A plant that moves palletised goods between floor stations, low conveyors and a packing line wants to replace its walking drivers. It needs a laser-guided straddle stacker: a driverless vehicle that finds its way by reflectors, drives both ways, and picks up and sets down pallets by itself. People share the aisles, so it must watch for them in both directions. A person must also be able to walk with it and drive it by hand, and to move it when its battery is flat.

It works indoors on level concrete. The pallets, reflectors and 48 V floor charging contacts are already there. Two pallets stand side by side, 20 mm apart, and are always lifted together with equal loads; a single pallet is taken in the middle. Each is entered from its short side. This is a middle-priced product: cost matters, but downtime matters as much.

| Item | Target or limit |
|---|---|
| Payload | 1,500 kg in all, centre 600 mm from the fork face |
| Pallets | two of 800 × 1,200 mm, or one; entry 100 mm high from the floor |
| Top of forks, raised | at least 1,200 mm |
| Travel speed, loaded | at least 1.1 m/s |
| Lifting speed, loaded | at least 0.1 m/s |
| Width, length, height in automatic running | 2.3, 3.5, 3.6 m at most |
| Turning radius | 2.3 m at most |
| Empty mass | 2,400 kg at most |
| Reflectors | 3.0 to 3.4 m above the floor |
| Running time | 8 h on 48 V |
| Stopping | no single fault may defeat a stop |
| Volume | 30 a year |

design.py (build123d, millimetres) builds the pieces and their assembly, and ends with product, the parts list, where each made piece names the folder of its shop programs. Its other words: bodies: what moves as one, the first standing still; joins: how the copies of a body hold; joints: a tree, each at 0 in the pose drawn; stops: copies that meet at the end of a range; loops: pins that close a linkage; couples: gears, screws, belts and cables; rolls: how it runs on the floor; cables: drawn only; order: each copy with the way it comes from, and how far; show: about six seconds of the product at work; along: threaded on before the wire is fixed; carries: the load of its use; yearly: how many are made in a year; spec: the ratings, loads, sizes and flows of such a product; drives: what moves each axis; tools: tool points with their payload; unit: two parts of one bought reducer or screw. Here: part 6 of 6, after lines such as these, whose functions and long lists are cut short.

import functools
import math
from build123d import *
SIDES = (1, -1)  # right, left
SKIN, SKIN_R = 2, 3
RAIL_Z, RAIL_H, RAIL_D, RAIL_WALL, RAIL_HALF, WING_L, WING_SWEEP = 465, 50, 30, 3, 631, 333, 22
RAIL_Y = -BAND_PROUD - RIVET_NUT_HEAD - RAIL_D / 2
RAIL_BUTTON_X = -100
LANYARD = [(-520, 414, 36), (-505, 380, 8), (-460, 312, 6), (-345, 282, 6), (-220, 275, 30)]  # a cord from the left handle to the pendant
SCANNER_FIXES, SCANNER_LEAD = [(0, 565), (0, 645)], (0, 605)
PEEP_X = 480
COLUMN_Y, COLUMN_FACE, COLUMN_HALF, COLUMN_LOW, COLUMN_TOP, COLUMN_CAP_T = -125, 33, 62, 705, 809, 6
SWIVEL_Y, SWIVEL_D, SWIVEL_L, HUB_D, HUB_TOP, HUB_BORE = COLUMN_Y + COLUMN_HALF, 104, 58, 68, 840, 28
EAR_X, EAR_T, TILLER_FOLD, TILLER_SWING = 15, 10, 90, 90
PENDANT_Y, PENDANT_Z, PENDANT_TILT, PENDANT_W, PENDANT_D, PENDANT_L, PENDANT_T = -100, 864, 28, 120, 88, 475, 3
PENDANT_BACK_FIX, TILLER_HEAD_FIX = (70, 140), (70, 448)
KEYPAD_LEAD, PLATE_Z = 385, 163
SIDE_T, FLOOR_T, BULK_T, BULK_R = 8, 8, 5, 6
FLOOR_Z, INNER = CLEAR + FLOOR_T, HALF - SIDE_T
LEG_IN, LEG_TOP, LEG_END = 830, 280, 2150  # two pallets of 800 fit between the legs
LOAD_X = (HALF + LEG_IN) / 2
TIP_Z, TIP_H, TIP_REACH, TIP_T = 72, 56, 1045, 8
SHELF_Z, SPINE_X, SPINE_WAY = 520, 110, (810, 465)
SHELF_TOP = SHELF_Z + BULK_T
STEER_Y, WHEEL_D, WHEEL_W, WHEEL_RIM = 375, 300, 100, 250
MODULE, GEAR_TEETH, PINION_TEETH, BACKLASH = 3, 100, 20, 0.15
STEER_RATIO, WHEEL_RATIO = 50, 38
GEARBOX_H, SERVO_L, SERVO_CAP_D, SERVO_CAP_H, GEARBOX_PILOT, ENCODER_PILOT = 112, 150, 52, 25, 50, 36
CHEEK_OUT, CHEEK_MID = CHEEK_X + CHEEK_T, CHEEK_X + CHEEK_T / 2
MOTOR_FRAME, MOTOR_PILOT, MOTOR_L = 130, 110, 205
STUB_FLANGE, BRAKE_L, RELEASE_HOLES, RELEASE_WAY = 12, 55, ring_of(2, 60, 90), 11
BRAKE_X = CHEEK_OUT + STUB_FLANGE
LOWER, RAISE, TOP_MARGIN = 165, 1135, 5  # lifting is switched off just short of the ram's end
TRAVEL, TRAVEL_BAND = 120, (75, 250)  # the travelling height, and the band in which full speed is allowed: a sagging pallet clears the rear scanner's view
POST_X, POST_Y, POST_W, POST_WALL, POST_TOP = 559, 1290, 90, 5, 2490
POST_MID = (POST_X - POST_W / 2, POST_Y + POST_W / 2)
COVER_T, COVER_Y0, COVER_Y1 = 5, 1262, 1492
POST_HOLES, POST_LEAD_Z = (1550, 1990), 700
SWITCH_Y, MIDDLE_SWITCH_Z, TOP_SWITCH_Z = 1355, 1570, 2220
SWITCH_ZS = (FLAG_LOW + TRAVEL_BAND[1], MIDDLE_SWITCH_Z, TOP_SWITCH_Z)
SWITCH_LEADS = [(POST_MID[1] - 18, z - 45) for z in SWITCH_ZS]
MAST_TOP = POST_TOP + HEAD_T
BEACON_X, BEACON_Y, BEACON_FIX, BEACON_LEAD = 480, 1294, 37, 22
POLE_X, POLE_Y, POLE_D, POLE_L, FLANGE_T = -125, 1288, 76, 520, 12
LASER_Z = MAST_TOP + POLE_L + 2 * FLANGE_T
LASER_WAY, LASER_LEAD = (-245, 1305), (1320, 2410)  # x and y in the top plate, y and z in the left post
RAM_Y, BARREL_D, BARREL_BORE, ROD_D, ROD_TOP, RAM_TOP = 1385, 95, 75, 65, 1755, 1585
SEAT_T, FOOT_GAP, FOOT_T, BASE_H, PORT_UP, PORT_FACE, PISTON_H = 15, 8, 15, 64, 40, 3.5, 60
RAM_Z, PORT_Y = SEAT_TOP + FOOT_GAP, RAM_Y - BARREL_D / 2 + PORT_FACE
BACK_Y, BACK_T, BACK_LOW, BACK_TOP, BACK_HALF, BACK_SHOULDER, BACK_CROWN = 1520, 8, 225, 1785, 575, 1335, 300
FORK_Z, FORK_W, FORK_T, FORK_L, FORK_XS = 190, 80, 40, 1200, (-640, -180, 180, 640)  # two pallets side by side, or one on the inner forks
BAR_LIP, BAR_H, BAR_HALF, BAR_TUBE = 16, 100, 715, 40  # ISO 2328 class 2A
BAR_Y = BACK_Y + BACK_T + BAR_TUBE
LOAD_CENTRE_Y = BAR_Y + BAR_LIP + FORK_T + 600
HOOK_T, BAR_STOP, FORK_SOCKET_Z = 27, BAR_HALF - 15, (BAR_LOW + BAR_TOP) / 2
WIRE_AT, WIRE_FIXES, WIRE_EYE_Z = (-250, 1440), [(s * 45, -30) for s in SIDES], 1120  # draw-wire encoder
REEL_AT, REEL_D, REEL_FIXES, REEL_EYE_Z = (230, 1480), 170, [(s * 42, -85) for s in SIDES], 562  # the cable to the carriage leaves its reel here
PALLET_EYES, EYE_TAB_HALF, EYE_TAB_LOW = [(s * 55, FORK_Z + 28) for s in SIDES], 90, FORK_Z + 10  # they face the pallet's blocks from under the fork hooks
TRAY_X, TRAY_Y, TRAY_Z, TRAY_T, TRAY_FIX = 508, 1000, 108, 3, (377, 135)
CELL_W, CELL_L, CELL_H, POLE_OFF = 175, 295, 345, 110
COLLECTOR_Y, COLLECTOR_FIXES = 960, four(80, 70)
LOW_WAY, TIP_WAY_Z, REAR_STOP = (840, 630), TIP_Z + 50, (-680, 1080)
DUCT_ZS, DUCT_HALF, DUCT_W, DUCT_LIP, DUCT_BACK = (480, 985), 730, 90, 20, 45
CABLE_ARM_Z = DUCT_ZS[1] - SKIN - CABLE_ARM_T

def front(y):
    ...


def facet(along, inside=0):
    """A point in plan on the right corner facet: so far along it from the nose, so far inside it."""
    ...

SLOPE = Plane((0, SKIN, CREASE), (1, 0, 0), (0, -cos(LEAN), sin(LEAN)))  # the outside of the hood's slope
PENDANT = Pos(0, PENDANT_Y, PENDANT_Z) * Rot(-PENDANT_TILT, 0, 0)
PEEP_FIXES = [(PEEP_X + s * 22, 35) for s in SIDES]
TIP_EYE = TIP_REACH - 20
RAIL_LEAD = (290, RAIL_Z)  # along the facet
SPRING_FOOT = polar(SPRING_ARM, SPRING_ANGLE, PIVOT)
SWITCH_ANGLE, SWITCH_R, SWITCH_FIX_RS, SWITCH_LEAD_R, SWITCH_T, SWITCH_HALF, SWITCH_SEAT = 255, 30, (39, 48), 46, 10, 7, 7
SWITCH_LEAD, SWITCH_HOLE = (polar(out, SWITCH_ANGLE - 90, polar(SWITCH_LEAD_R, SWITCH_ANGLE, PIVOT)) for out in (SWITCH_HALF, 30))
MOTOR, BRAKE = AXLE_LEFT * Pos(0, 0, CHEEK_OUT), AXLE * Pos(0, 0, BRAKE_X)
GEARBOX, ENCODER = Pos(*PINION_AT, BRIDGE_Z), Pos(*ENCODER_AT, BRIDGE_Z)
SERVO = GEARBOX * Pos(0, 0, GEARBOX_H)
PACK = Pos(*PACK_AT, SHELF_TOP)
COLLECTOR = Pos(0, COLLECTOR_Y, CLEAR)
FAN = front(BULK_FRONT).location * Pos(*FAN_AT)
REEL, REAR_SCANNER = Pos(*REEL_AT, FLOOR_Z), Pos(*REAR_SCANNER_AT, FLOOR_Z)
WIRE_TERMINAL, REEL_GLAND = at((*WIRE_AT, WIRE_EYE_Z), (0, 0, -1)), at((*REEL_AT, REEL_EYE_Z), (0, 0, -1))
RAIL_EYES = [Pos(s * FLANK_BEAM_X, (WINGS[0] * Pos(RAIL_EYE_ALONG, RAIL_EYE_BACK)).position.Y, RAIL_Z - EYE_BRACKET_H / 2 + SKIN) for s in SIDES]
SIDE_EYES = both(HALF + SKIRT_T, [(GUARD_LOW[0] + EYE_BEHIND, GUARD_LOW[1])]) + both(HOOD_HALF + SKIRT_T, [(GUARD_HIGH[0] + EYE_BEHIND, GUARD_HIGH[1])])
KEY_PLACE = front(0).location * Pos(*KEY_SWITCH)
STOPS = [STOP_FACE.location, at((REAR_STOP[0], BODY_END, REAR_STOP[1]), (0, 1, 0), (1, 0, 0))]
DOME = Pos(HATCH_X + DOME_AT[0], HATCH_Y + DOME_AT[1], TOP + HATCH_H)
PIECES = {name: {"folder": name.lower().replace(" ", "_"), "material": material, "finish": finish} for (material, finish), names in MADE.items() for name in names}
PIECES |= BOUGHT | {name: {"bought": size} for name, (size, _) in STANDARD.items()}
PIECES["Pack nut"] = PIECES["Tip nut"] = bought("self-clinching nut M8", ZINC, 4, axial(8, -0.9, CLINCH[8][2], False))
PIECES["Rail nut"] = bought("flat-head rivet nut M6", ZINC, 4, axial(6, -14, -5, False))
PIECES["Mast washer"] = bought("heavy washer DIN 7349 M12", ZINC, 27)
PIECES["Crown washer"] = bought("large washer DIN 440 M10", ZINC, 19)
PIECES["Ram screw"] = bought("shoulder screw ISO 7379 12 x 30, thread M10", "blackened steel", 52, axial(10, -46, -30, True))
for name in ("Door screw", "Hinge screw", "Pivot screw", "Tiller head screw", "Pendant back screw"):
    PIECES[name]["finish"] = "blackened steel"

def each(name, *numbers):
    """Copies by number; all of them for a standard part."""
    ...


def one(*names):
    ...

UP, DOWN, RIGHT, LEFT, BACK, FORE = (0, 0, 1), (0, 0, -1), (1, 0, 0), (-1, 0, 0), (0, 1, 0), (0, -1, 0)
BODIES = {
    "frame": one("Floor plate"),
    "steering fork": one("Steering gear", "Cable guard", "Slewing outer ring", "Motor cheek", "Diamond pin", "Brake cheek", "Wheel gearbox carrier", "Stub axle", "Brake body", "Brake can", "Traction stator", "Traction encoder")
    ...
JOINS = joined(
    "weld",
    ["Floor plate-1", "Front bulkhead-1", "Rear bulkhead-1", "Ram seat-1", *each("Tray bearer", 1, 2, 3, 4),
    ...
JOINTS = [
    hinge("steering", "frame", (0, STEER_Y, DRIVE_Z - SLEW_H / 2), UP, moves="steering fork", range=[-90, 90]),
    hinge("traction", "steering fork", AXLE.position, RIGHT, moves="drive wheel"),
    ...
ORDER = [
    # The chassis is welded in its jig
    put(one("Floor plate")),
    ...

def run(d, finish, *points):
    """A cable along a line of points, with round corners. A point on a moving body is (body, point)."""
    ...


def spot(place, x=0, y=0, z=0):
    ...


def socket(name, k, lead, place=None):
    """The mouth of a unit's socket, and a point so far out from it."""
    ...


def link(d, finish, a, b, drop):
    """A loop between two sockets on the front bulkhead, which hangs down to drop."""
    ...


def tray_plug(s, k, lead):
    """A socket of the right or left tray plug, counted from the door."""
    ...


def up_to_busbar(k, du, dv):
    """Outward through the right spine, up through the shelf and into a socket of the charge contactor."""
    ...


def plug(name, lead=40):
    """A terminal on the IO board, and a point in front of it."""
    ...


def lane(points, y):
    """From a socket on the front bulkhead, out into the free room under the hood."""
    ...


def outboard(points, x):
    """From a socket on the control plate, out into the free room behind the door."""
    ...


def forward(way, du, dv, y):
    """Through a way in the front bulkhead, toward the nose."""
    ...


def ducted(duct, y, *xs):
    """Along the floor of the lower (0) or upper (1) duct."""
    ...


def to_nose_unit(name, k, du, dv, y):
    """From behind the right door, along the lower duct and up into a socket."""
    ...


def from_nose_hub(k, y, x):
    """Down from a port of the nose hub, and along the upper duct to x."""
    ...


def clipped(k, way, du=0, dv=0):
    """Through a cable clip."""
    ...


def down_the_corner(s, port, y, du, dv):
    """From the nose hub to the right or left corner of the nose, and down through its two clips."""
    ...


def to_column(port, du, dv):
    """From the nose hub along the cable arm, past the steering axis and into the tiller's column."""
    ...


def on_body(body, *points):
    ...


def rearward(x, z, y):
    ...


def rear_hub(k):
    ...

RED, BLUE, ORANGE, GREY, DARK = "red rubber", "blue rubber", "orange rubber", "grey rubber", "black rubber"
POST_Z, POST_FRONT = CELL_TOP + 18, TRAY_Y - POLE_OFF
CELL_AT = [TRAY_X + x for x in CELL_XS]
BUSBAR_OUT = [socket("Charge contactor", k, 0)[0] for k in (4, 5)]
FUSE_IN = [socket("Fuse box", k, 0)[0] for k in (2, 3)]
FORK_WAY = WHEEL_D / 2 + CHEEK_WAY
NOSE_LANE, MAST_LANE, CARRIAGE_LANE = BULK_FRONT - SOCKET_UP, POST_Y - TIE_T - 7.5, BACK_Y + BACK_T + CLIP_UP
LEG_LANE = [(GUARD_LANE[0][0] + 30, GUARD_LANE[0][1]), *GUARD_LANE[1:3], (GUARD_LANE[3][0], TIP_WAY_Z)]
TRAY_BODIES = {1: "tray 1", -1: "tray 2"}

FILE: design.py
# Supply: 48 V, 270 Ah from eight blocks in series. Each tray's leads end in a plug with a 250 A fuse, which is pulled before the tray is. From the charge contactor's
#   busbars 35 mm2 run through the 200 A fuse and the main contactor, which precharges the drives before it closes, to the pump drive (100 A), the traction drive
#   (75 A, 150 A peak) and, behind its 30 A fuse, the steering drive (10 A, 25 A peak). The collector charges at 100 A in 25 mm2, and is dead while the charge
#   contactor is open. Both poles are isolated from the chassis and stay under 60 V, so nothing is earthed.
# 24 V, 10 A from the converter, behind the 10 A fuse and the key switch, to the IO board. There each lead has its own fuse: computer with laser and radio 4 A;
#   safety controller with scanners and hubs 3 A; brake and valve 2 A; contactors, horn and fan 1 A.
# Motors: traction motor and encoder on the traction drive; steering motor, its brake and the absolute encoder on the steering drive;
#   pump motor on the pump drive. CAN runs from the computer through all three.
# IO board outputs: main contactor, wheel brake, lowering valve with the holding valve, horn, fan, charge contactor; the beacons hang on the rear hub.
# Towing: both brakes' leads pass through the release box behind the right door. Its key takes them off their drivers and onto its inlet, which a service battery or
#   the towing truck feeds with 24 V, 2 A, so neither the vehicle's battery nor its fuses are needed. Its contact tells the rear hub, and the drives stay off meanwhile.
# Stop circuit, category 3: both stop buttons, the nose scanner and the rear scanner go to the safety controller, and so do the nose hub and the rear hub,
#   which are safe I/O modules. A stop acts by two paths. One is safe torque off in all three drives. The other is the board's two force-guided relays, whose
#   contacts in series feed main contactor, brake, lowering valve and holding valve. The relays' break contacts and the contactor's mirror contact return to the safety
#   controller, which arms again only if all have dropped and the reset button is pressed and let go.
#   The drives' safety leads also bring speed, direction and steering angle, by which the controller switches the scanners' fields.
# Height switches: only a covered switch permits anything, so a dead one or a cut lead slows or stops the vehicle. The flag covers the lowest up to lift 250, the middle one
#   from 75 to 1,130, and the top one from 725. Full speed needs the lowest and the middle one together; else, and in the last metre to a load, the limit is 0.3 m/s.
#   Driving fork-first needs the middle one; without it the lock opens only for empty forks, to enter a pallet at a marked station.
#   Lifting needs the lowest or the middle one; the top one alone allows only lowering. No switch at all, or an edge that the wire encoder doesn't confirm, is a stop.
# Tiller switches: the vehicle drives itself only while the right one is covered (arm upright), and by hand only while the left one is (arm folded 20 to 72 degrees).
CABLES = [
    *[run(11, DARK, *on_body(TRAY_BODIES[s], (s * (CELL_AT[k] + 12), TRAY_Y + way * POLE_OFF, POST_Z), (s * (CELL_AT[k + 1] - 12), TRAY_Y + way * POLE_OFF, POST_Z))) for s in SIDES for k, way in enumerate((1, -1, 1))],
    *[cable for s, outer, inner in ((1, RED, BLUE), (-1, BLUE, RED)) for cable in (
        run(11, outer, *on_body(TRAY_BODIES[s], (s * CELL_AT[3], POST_FRONT - 12, POST_Z), (s * CELL_AT[3], 815, POST_Z)), (s * CELL_AT[3], 815, 260), *tray_plug(s, 0, 86)[::-1]),
        run(11, inner, *on_body(TRAY_BODIES[s], (s * CELL_AT[0], POST_FRONT - 12, POST_Z), (s * CELL_AT[0], 830, POST_Z), (s * 740, 830, POST_Z)), (s * 740, 830, 280), *tray_plug(s, 1, 66)[::-1]))],
    run(11, DARK, *tray_plug(1, 3, 40), (700, 780, 306), *[(s * 200, SPINE_WAY[0] - 10, SPINE_WAY[1] - 10) for s in SIDES], (-700, 780, 306), *tray_plug(-1, 3, 40)[::-1]),
    run(11, RED, *tray_plug(1, 2, 60), (465, 810, 286), *up_to_busbar(3, 0, 0)),
    run(11, BLUE, *tray_plug(-1, 2, 60), (-700, 780, 286), (-200, SPINE_WAY[0] - 4, SPINE_WAY[1] + 6), *up_to_busbar(0, -4, 6)),
    *[run(10, finish, spot(COLLECTOR, x, -60, 80), (x, COLLECTOR_Y - 60, 250), (x, SPINE_WAY[0] + 12, 330), (x, SPINE_WAY[0] + 12, SPINE_WAY[1] + dv), *up_to_busbar(k, 12, dv))
      for finish, x, k, dv in ((BLUE, -32, 1, 6), (RED, 32, 2, -10))],
    *[run(11, finish, start, (start.X, y, start.Z), (end.X, y, start.Z), (end.X, NOSE_LANE, 650), end) for finish, y, start, end in zip((BLUE, RED), (650, NOSE_LANE), BUSBAR_OUT, FUSE_IN)],
    link(11, RED, ("Fuse box", 0), ("Main contactor", 2), 640),
    link(11, RED, ("Main contactor", 0), ("Pump drive", 7), 650),
    link(11, BLUE, ("Fuse box", 1), ("Pump drive", 6), 610),
    link(11, BLUE, ("Pump drive", 4), ("Traction drive", 5), 620),
    link(11, RED, ("Pump drive", 5), ("Traction drive", 4), 600),
    link(11, DARK, ("Traction drive", 1), ("Steering fuse", 0), 630),
    link(8, DARK, ("Steering fuse", 1), ("Steering drive", 0), 660),
    link(6, GREY, ("Traction drive", 0), ("Steering drive", 4), 660),
    *[run(10, finish, *socket("Pump drive", k, 60), *ducted(0, 675 + du, socket("Pump drive", k, 0)[0].X, du - 330), (du - 330, 675 + du, 590), (du - 330, 830 + du, 590), (du - 685, 830 + du, 820),
          spot(PACK, du - 165, 0, 300), spot(PACK, du - 165, 0, 210)) for finish, k, du in ((BLUE, 2, -8), (RED, 3, 8))],
    # The drive's cables are clamped in the arm and in the cheeks, and take the steering as twist over the 630 between
    *[run(d, finish, *lane(socket("Traction drive", k, lead), y), (x, y - 30, top), (0, STEER_Y + dy, top), (0, STEER_Y + dy, CABLE_ARM_Z - 40),
          *on_body("steering fork", (8, STEER_Y + dy, FORK_WAY), (-CHEEK_OUT - 135, STEER_Y + dy, FORK_WAY), spot(MOTOR, -dy, MOTOR_FRAME / 2 + 28, 135)))
      for d, finish, k, lead, y, x, top, dy in ((19, ORANGE, 3, 70, 560, -75, 1070, -8), (7, GREY, 2, 50, 600, -100, 1035, 12))],
    run(6, DARK, *plug("brake", 130), *outboard(socket("Brake release", 2, 30), plug("brake", 130)[1].X)[::-1]),
    run(6, DARK, *outboard(socket("Brake release", 3, 30), 870), (870, 1060, 905), *forward(3, -12, 12, 660), *ducted(1, 660, DUCT_HALF - 40, 120), (70, 660, 1025), (16, 560, 1025), (16, STEER_Y, 1025), (16, STEER_Y, CABLE_ARM_Z - 40),
        *on_body("steering fork", (26, STEER_Y, FORK_WAY + 16), (BRAKE_X + 100, STEER_Y, FORK_WAY + 16), spot(BRAKE, 0, 0, 100), spot(BRAKE, 0, 0, BRAKE_L))),
    run(9, ORANGE, *lane(socket("Steering drive", 2, 40), 625), (-100, 645, 694), spot(SERVO, 0, 90, SERVO_L - 25), spot(SERVO, 0, 46, SERVO_L - 25)),
    run(5, DARK, *outboard(socket("Brake release", 0, 45), 810), *to_nose_unit("Steering drive", 5, 10, 0, 665)),
    run(5, DARK, *outboard(socket("Brake release", 1, 45), 885), (885, 1000, 930), *forward(3, -12, -12, 652), *ducted(1, 652, DUCT_HALF - 40, 220), (170, 652, 1025), (130, 555, 1025),
        spot(SERVO, 130, 0, SERVO_L + SERVO_CAP_H / 2), spot(SERVO, SERVO_CAP_D / 2, 0, SERVO_L + SERVO_CAP_H / 2)),
    run(5, GREY, *outboard(socket("Brake release", 4, 45), 860), (860, 790, 780), (600, 790, 780), *rear_hub(11)[::-1]),
    run(6, GREY, *lane(socket("Steering drive", 1, 65), 560), spot(ENCODER, 0, 0, 130), spot(ENCODER, 0, 0, 60)),
    run(8, DARK, *outboard(socket("Converter", 0, 32), 812), *forward(1, 12, -12, NOSE_LANE), *socket("Fuse box", 4, 118)[::-1]),
    run(8, DARK, *socket("Fuse box", 5, 60), *ducted(0, 660, 700, 420), (360, 660, 520), (324, 600, 520), *clipped(7, FORE, 4), (324, 250, 500), spot(KEY_PLACE, 0, 0, -160), spot(KEY_PLACE, 0, 0, -40)),
    run(8, DARK, *outboard(socket("Converter", 1, 32), 800), *plug("supply", 100)[::-1]),
    run(7, GREY, *outboard(socket("Vehicle computer", 2, 28), 810), *plug("computer", 110)[::-1]),
    run(6, GREY, *socket("Vehicle computer", 3, 25), *socket("Radio modem", 0, 40)[::-1]),
    run(5, DARK, *outboard(socket("Radio modem", 1, 30), 790), (790, 1080, 1115), spot(DOME, 0, 0, -70), spot(DOME, 0, 0, -16)),
    run(6, GREY, *outboard(socket("Vehicle computer", 0, 28), 840), *to_nose_unit("Pump drive", 1, 12, 12, 705)),
    run(6, GREY, *socket("Pump drive", 0, 40), *socket("Traction drive", 7, 40)[::-1]),
    run(5, DARK, *plug("contactor", 140), *to_nose_unit("Main contactor", 1, 0, 20, 710)),
    run(5, DARK, *plug("horn", 150), *to_nose_unit("Horn", 0, 0, -20, 700)),
    run(5, DARK, *plug("valve", 100), (800, 1000, 1105), (400, 960, 1105), spot(PACK, 0, -45, 340), spot(PACK, 0, -45, 270)),
    run(5, DARK, *[spot(PACK, x, y, 250) for x, y in ((-18, -45), (-70, -45), (-70, 0), (-48, 0))]),  # on to the holding valve
    run(5, DARK, *plug("charger", 120), (880, 790, 720), (555, 790, 640), *socket("Charge contactor", 6, 50)[::-1]),
    run(4, DARK, *plug("fan", 130), *forward(3, 0, 0, 715), *ducted(1, 715, DUCT_HALF - 40, -DUCT_HALF - 30), spot(FAN, -140, 0, 12), spot(FAN, -60, 0, 12)),
    # The safety controller's leads
    run(8, GREY, *outboard(socket("Safety controller", 0, 55), 820), *forward(1, -12, -12, 670), *ducted(0, 670, 788, 420), (350, 670, 520), (315, 600, 520), *clipped(7, FORE, -4), (315, 270, 490),
        spot(front(0).location, *SCANNER_LEAD, -270), spot(front(0).location, *SCANNER_LEAD, -12)),
    run(8, GREY, *outboard(socket("Safety controller", 1, 55), 835), (835, 785, 720), (600, 785, 720), *rearward(255, 620, MAST_LANE), (255, MAST_LANE, 140),
        spot(REAR_SCANNER, 0, -140, 22), spot(REAR_SCANNER, 0, -64, 22)),
    run(6, DARK, *outboard(socket("Safety controller", 6, 28), 850), (850, 800, 900), *forward(3, 12, 12, 600), (790, 450, 980), spot(STOPS[0], 0, 0, -100), spot(STOPS[0], 0, 0, -48 - SKIN)),
    run(6, DARK, *outboard(socket("Safety controller", 9, 28), 830), (830, 930, 1125), (400, 1000, 1125), spot(STOPS[1], 0, 0, -120), spot(STOPS[1], 0, 0, -48 - BULK_T)),
    run(7, GREY, *outboard(socket("Safety controller", 11, 28), 810), *plug("stop", 110)[::-1]),
    *[run(6, GREY, *outboard(socket("Safety controller", k, 55), 850), *to_nose_unit(*end, du, dv, y)) for k, end, du, dv, y in (
        (2, ("Traction drive", 6), 20, 0, 690), (3, ("Steering drive", 3), -20, 0, 680), (4, ("Pump drive", 8), -12, 12, 700), (5, ("Main contactor", 3), 0, 0, 712))],
    run(8, GREY, *outboard(socket("Safety controller", 7, 30), 865), (865, 820, 900), *forward(3, 12, -12, NOSE_LANE), *ducted(1, NOSE_LANE, DUCT_HALF - 40), *socket("Nose hub", 14, 57)[::-1]),
    run(8, GREY, *outboard(socket("Safety controller", 8, 30), 880), (880, 780, 760), (600, 780, 760), *rear_hub(10)[::-1]),
    run(6, GREY, *outboard(socket("Safety controller", 10, 28), 815), *outboard(socket("Vehicle computer", 1, 28), 815)[::-1]),
    # Sensors in the nose, and the tiller
    *[cable for s, ports, k in ((1, (13, 12, 11, 10), 0), (-1, (0, 1, 2, 3), 1)) for cable in (
        run(5, GREY, *down_the_corner(s, ports[0], 685, 3, -3), (s * 860, 700, 330), spot(SIDE_EYES[k + 2], 0, 0, -45), spot(SIDE_EYES[k + 2])),
        run(5, GREY, *down_the_corner(s, ports[1], 678, -3, -3), (s * LOW_WAY[0], LOW_WAY[1], 350), (s * LOW_WAY[0], LOW_WAY[1], 160), spot(SIDE_EYES[k], 0, 0, -70), spot(SIDE_EYES[k])),
        run(5, GREY, *down_the_corner(s, ports[2], 671, 3, 3), *clipped(k + 5, FORE, 0, 3), *[(s * x, y, RAIL_Z) for x, y in (facet(RAIL_LEAD[0], 70), facet(RAIL_LEAD[0], -35))],
            *[spot(RAIL_EYES[k], -s * out, 18, RAIL_Z - RAIL_EYES[k].position.Z) for out in (50, 10)]),
        run(5, GREY, *down_the_corner(s, ports[3], 664, -3, 3), *clipped(k + 5, FORE, 0, -3), (s * 600, 260, 285), (s * 570, 240, 200), (s * PEEP_X, 120, 200), (s * PEEP_X, PEEP_FIXES[0][1] + 22, 200)))],
    run(5, GREY, *from_nose_hub(4, 657, -DUCT_HALF - 20), *clipped(2, DOWN, 0, 0), (-790, 660, 560), *ducted(0, 660, -750, -420), (-360, 660, 520), (-319, 600, 520), *clipped(8, FORE), (-319, 170, 483),
        (RAIL_BUTTON_X, 130, RAIL_Z), (RAIL_BUTTON_X, RAIL_Y - RAIL_D / 2 + 18, RAIL_Z)),
    *[run(5, DARK, *to_column(port, 3 * s, -3), (7 * s, SWIVEL_Y - 6, 724), (7 * s, SWIVEL_Y - 6, COLUMN_TOP - SWIVEL_L + 10), ("tiller fork", (7 * s, SWIVEL_Y - 6, 895)),
          *on_body("tiller", *[spot(PENDANT, *p) for p in way]))
      for s, port, way in ((-1, 5, ((-7, 13, 140), (-25, 62, 230), (-25, 62, 345), (0, 62, KEYPAD_LEAD), (0, 16, KEYPAD_LEAD))), (1, 9, ((7, 13, 140), (30, 22, 230), (30, 22, TILLER_HEAD_FIX[1] - 22))))],
    run(5, GREY, *to_column(6, -3, 3), (0, SWIVEL_Y + 40, 728), (0, SWIVEL_Y + 40, COLUMN_TOP - SWIVEL_L)),
    *[run(3, GREY, *to_column(port, 3.5 + 1.5 * s, 3.5 - 1.5 * s), (2 * s, SWIVEL_Y, 730), (2 * s, SWIVEL_Y, COLUMN_TOP - SWIVEL_L + 10),
          *on_body("tiller fork", (2 * s, *SWITCH_HOLE), *[(s * (EAR_X + EAR_T + SWITCH_T / 2), *point) for point in (SWITCH_HOLE, SWITCH_LEAD)])) for s, port in ((1, 8), (-1, 7))],
    run(3, GREY, *[spot(SLOPE.location, *p) for p in LANYARD], *on_body("tiller", spot(PENDANT, -110, 45, 130), spot(PENDANT, -PENDANT_W / 2, 45, 130))),
    # Legs, mast and carriage
    *[run(5, GREY, *rear_hub(k), (s * 560, 785, 900 if s < 0 else 680), (s * 880, 785, 900 if s < 0 else 680), *rearward(s * LOAD_X, 600, 1300), *[(s * LOAD_X, *point) for point in LEG_LANE],
          (s * LOAD_X, LEG_END + 22, TIP_WAY_Z), (s * 960, LEG_END + 22, TIP_Z), (s * (TIP_EYE - 15), LEG_END + 22, TIP_Z)) for s, k in ((1, 9), (-1, 0))],
    run(5, GREY, *rear_hub(2), (60, 1150, 650), *rearward(WIRE_AT[0], 620, MAST_LANE), (WIRE_AT[0], MAST_LANE, 90), (WIRE_AT[0], WIRE_AT[1] - 60, 90)),
    run(5, GREY, *rear_hub(3), (-100, 960, 860), spot(PACK, 30, 0, 335), spot(PACK, 30, 0, 255)),
    run(6, GREY, *rear_hub(4), *rearward(245, 620, MAST_LANE), (245, MAST_LANE, 138), spot(REEL, 65, -170, 95), spot(REEL, 65, -REEL_D / 2, 95), spot(REEL, 30, -REEL_D / 2, 95)),
    run(6, DARK, spot(REEL, 0, 0, REEL_D / 2 + 60), ("carriage", socket("Carriage hub", 6, 0)[0])),

    *[run(4, GREY, *on_body("carriage", *lane(socket("Carriage hub", k, 131.5), CARRIAGE_LANE), (x, CARRIAGE_LANE, FORK_SOCKET_Z), (x, BAR_Y + BAR_LIP - 12, FORK_SOCKET_Z))) for k, x in zip((0, 1, 3, 5), FORK_XS)],
    *[run(4, GREY, *on_body("carriage", *socket("Carriage hub", k, 150), (x, BACK_Y - 20, 380), (x, BACK_Y - 20, z), (x, BACK_Y + BACK_T, z))) for k, (x, z) in zip((4, 2), PALLET_EYES)],
    *[run(4, DARK, *rear_hub(port), *rearward(POST_MID[0] + du, POST_LEAD_Z - 5, lead[0]), (POST_MID[0] + du, *lead), (POST_X + 60, *lead), (POST_X + 60, SWITCH_Y, z), (POST_X + COVER_T + 28, SWITCH_Y, z))
      for port, du, z, lead in zip((6, 7, 8), (6, 0, -6), SWITCH_ZS, SWITCH_LEADS)],
    *[run(5, DARK, *rear_hub(port), (s * 100 + 150, 1130, 680), *rearward(s * POST_MID[0], POST_LEAD_Z + 5, POST_Y + 14), (s * POST_MID[0], POST_Y + 14, 800), (s * (BEACON_X + 6), POST_Y + 14, 900), (s * (BEACON_X + 6), POST_Y + 14, 2425),
          (s * BEACON_X, BEACON_Y + BEACON_LEAD, 2465), (s * BEACON_X, BEACON_Y + BEACON_LEAD, POST_TOP)) for s, port in ((1, 5), (-1, 1))],
    run(8, GREY, *outboard(socket("Vehicle computer", 4, 30), 850), (850, 1100, 1110), (400, 1120, 1110), (-POST_MID[0], 1110, 900), *rearward(-POST_MID[0], POST_LEAD_Z - 5, LASER_LEAD[0]), (-POST_MID[0], *LASER_LEAD),
        (-400, *LASER_LEAD), (*LASER_WAY, LASER_LEAD[1]), (*LASER_WAY, MAST_TOP + 60), (-310, POLE_Y, LASER_Z - 120), (-290, POLE_Y, LASER_Z + 40), (POLE_X - 94, POLE_Y, LASER_Z + 40)),
    run(5, GREY, *outboard(socket("Vehicle computer", 5, 30), 840), (840, 1110, 1100), (400, 1130, 1100), (-POST_MID[0] - 8, 1110, 890), *rearward(-POST_MID[0] - 8, POST_LEAD_Z, LASER_LEAD[0] + 8),
        (-POST_MID[0] - 8, LASER_LEAD[0] + 8, LASER_LEAD[1]), (-400, LASER_LEAD[0] + 8, LASER_LEAD[1]), (LASER_WAY[0] + 7, LASER_WAY[1], LASER_LEAD[1]),
        (LASER_WAY[0] + 7, LASER_WAY[1], MAST_TOP + 60), (-268, POLE_Y, LASER_Z - 120), (-260, POLE_Y, LASER_Z + 15), (POLE_X - 94, POLE_Y, LASER_Z + 15)),
    # The pressure hose, and the height encoder's wire
    run(20, DARK, spot(PACK, 0, 45, 225), spot(PACK, 0, 45, 320), (0, 1090, SHELF_TOP + 320), (0, 1090, RAM_Z + PORT_UP + 70), (0, 1160, RAM_Z + PORT_UP), (0, PORT_Y - 36, RAM_Z + PORT_UP)),
    run(1, "steel", (*WIRE_AT, FLOOR_Z + 100), ("carriage", spot(WIRE_TERMINAL, 0, 0, 24))),
]


product = {
    "name": "Laser-guided straddle stacker AGV, 1,500 kg",
    "yearly": 30,
    "pieces": PIECES,
    "bodies": BODIES,
    "joins": JOINS,
    "joints": JOINTS,
    "stops": [
        {"joint": "lift", "at": -LOWER, "between": ["Ram rod-1", "Ram barrel-1"]},
        {"joint": "lift", "at": RAISE, "between": ["Ram rod-1", "Ram barrel-1"]},
        *[{"joint": "tiller", "at": angle, "between": ["Arm pin-2", "Tiller ear-1"]} for angle in (0, TILLER_FOLD)],
    ],
    "loops": [{"between": ["gas spring rod", "tiller fork"], "at": [0, *SPRING_FOOT], "axis": RIGHT}],
    "couples": [
        {"follows": "steering pinion", "drive": "steering", "ratio": -GEAR_TEETH / PINION_TEETH, "between": ["Steering pinion-1", "Steering gear-1"]},
        {"follows": "encoder pinion", "drive": "steering", "ratio": -GEAR_TEETH / PINION_TEETH, "between": ["Encoder pinion-1", "Steering gear-1"]},
        {"follows": "steering rotor", "drive": "steering pinion", "ratio": STEER_RATIO, "between": ["Steering gearbox input-1", "Steering gearbox output-1"], "unit": True},
        {"follows": "traction rotor", "drive": "traction", "ratio": -WHEEL_RATIO, "between": ["Wheel gearbox shaft-1", "Wheel gearbox drum-1"], "unit": True},
    ],
    "drives": [
        {"joint": "steering", "by": one("Steering stator", "Steering rotor"), "rated": 285, "peak": 600, "speed": 60, "brake": True},  # 1.27 N m x 250 x 0.9
        {"joint": "traction", "by": one("Traction stator", "Traction rotor"), "rated": 340, "peak": 680, "speed": 474, "brake": True},  # 9.5 N m x 38 x 0.94
        {"joint": "lift", "by": one("Ram barrel", "Ram rod"), "rated": 24300, "peak": 26500, "speed": 130, "brake": True},  # 55 and 60 bar; its brake is the check valve
    ],
    "tools": [{"on": "Fork-3", "at": [0, LOAD_CENTRE_Y, FORK_Z + FORK_T], "payload_kg": 1500}],
    "rolls": {"along": [0, 1, 0], "driven_by": "traction", "wheels": [
        ["traction", "Drive tyre-1"], *[[f"load wheel {k}", f"Load tyre-{k}"] for k in (1, 2)], *[[f"castor wheel {k}", f"Castor wheel-{k}"] for k in (1, 2)]]},
    "carries": [{"on": each("Fork", 1, 2, 3, 4), "newtons": 14715}],
    "cables": CABLES,
    "order": ORDER,
    "show": [
        {"move": {"lift": -LOWER, "steering": 45, "tiller swivel": 45, "tiller": 65}, "seconds": 0.8},
        {"move": {"steering": -45, "tiller swivel": -45}, "seconds": 0.8},
        {"move": {"steering": 0, "tiller swivel": 0, "tiller": 0}, "seconds": 0.6},
        {"move": {"traction": -360}, "seconds": 1.2},
        {"move": {"lift": RAISE - TOP_MARGIN}, "seconds": 1.8},
        {"move": {"lift": TRAVEL}, "seconds": 1.2},
        {"move": {"traction": 0}, "seconds": 1},
    ],
    "spec": {"grams": 1875000, "size": [2 * TIP_REACH, None, None], "volts": 48, "run_hours": 8,
             "loads": [{"in": "Ram barrel-1", "bar": 60}, {"on": "Fork-3", "newtons": 7358, "way": DOWN, "at": [FORK_XS[2], LOAD_CENTRE_Y, FORK_Z + FORK_T]}],  # one pallet on two forks
             "flows": [{"of": "oil", "bar": 60, "in": [0, PORT_Y - 33, RAM_Z + PORT_UP], "out": [0, RAM_Y, RAM_Z + BASE_H - 3], "bore": 9}]},
}
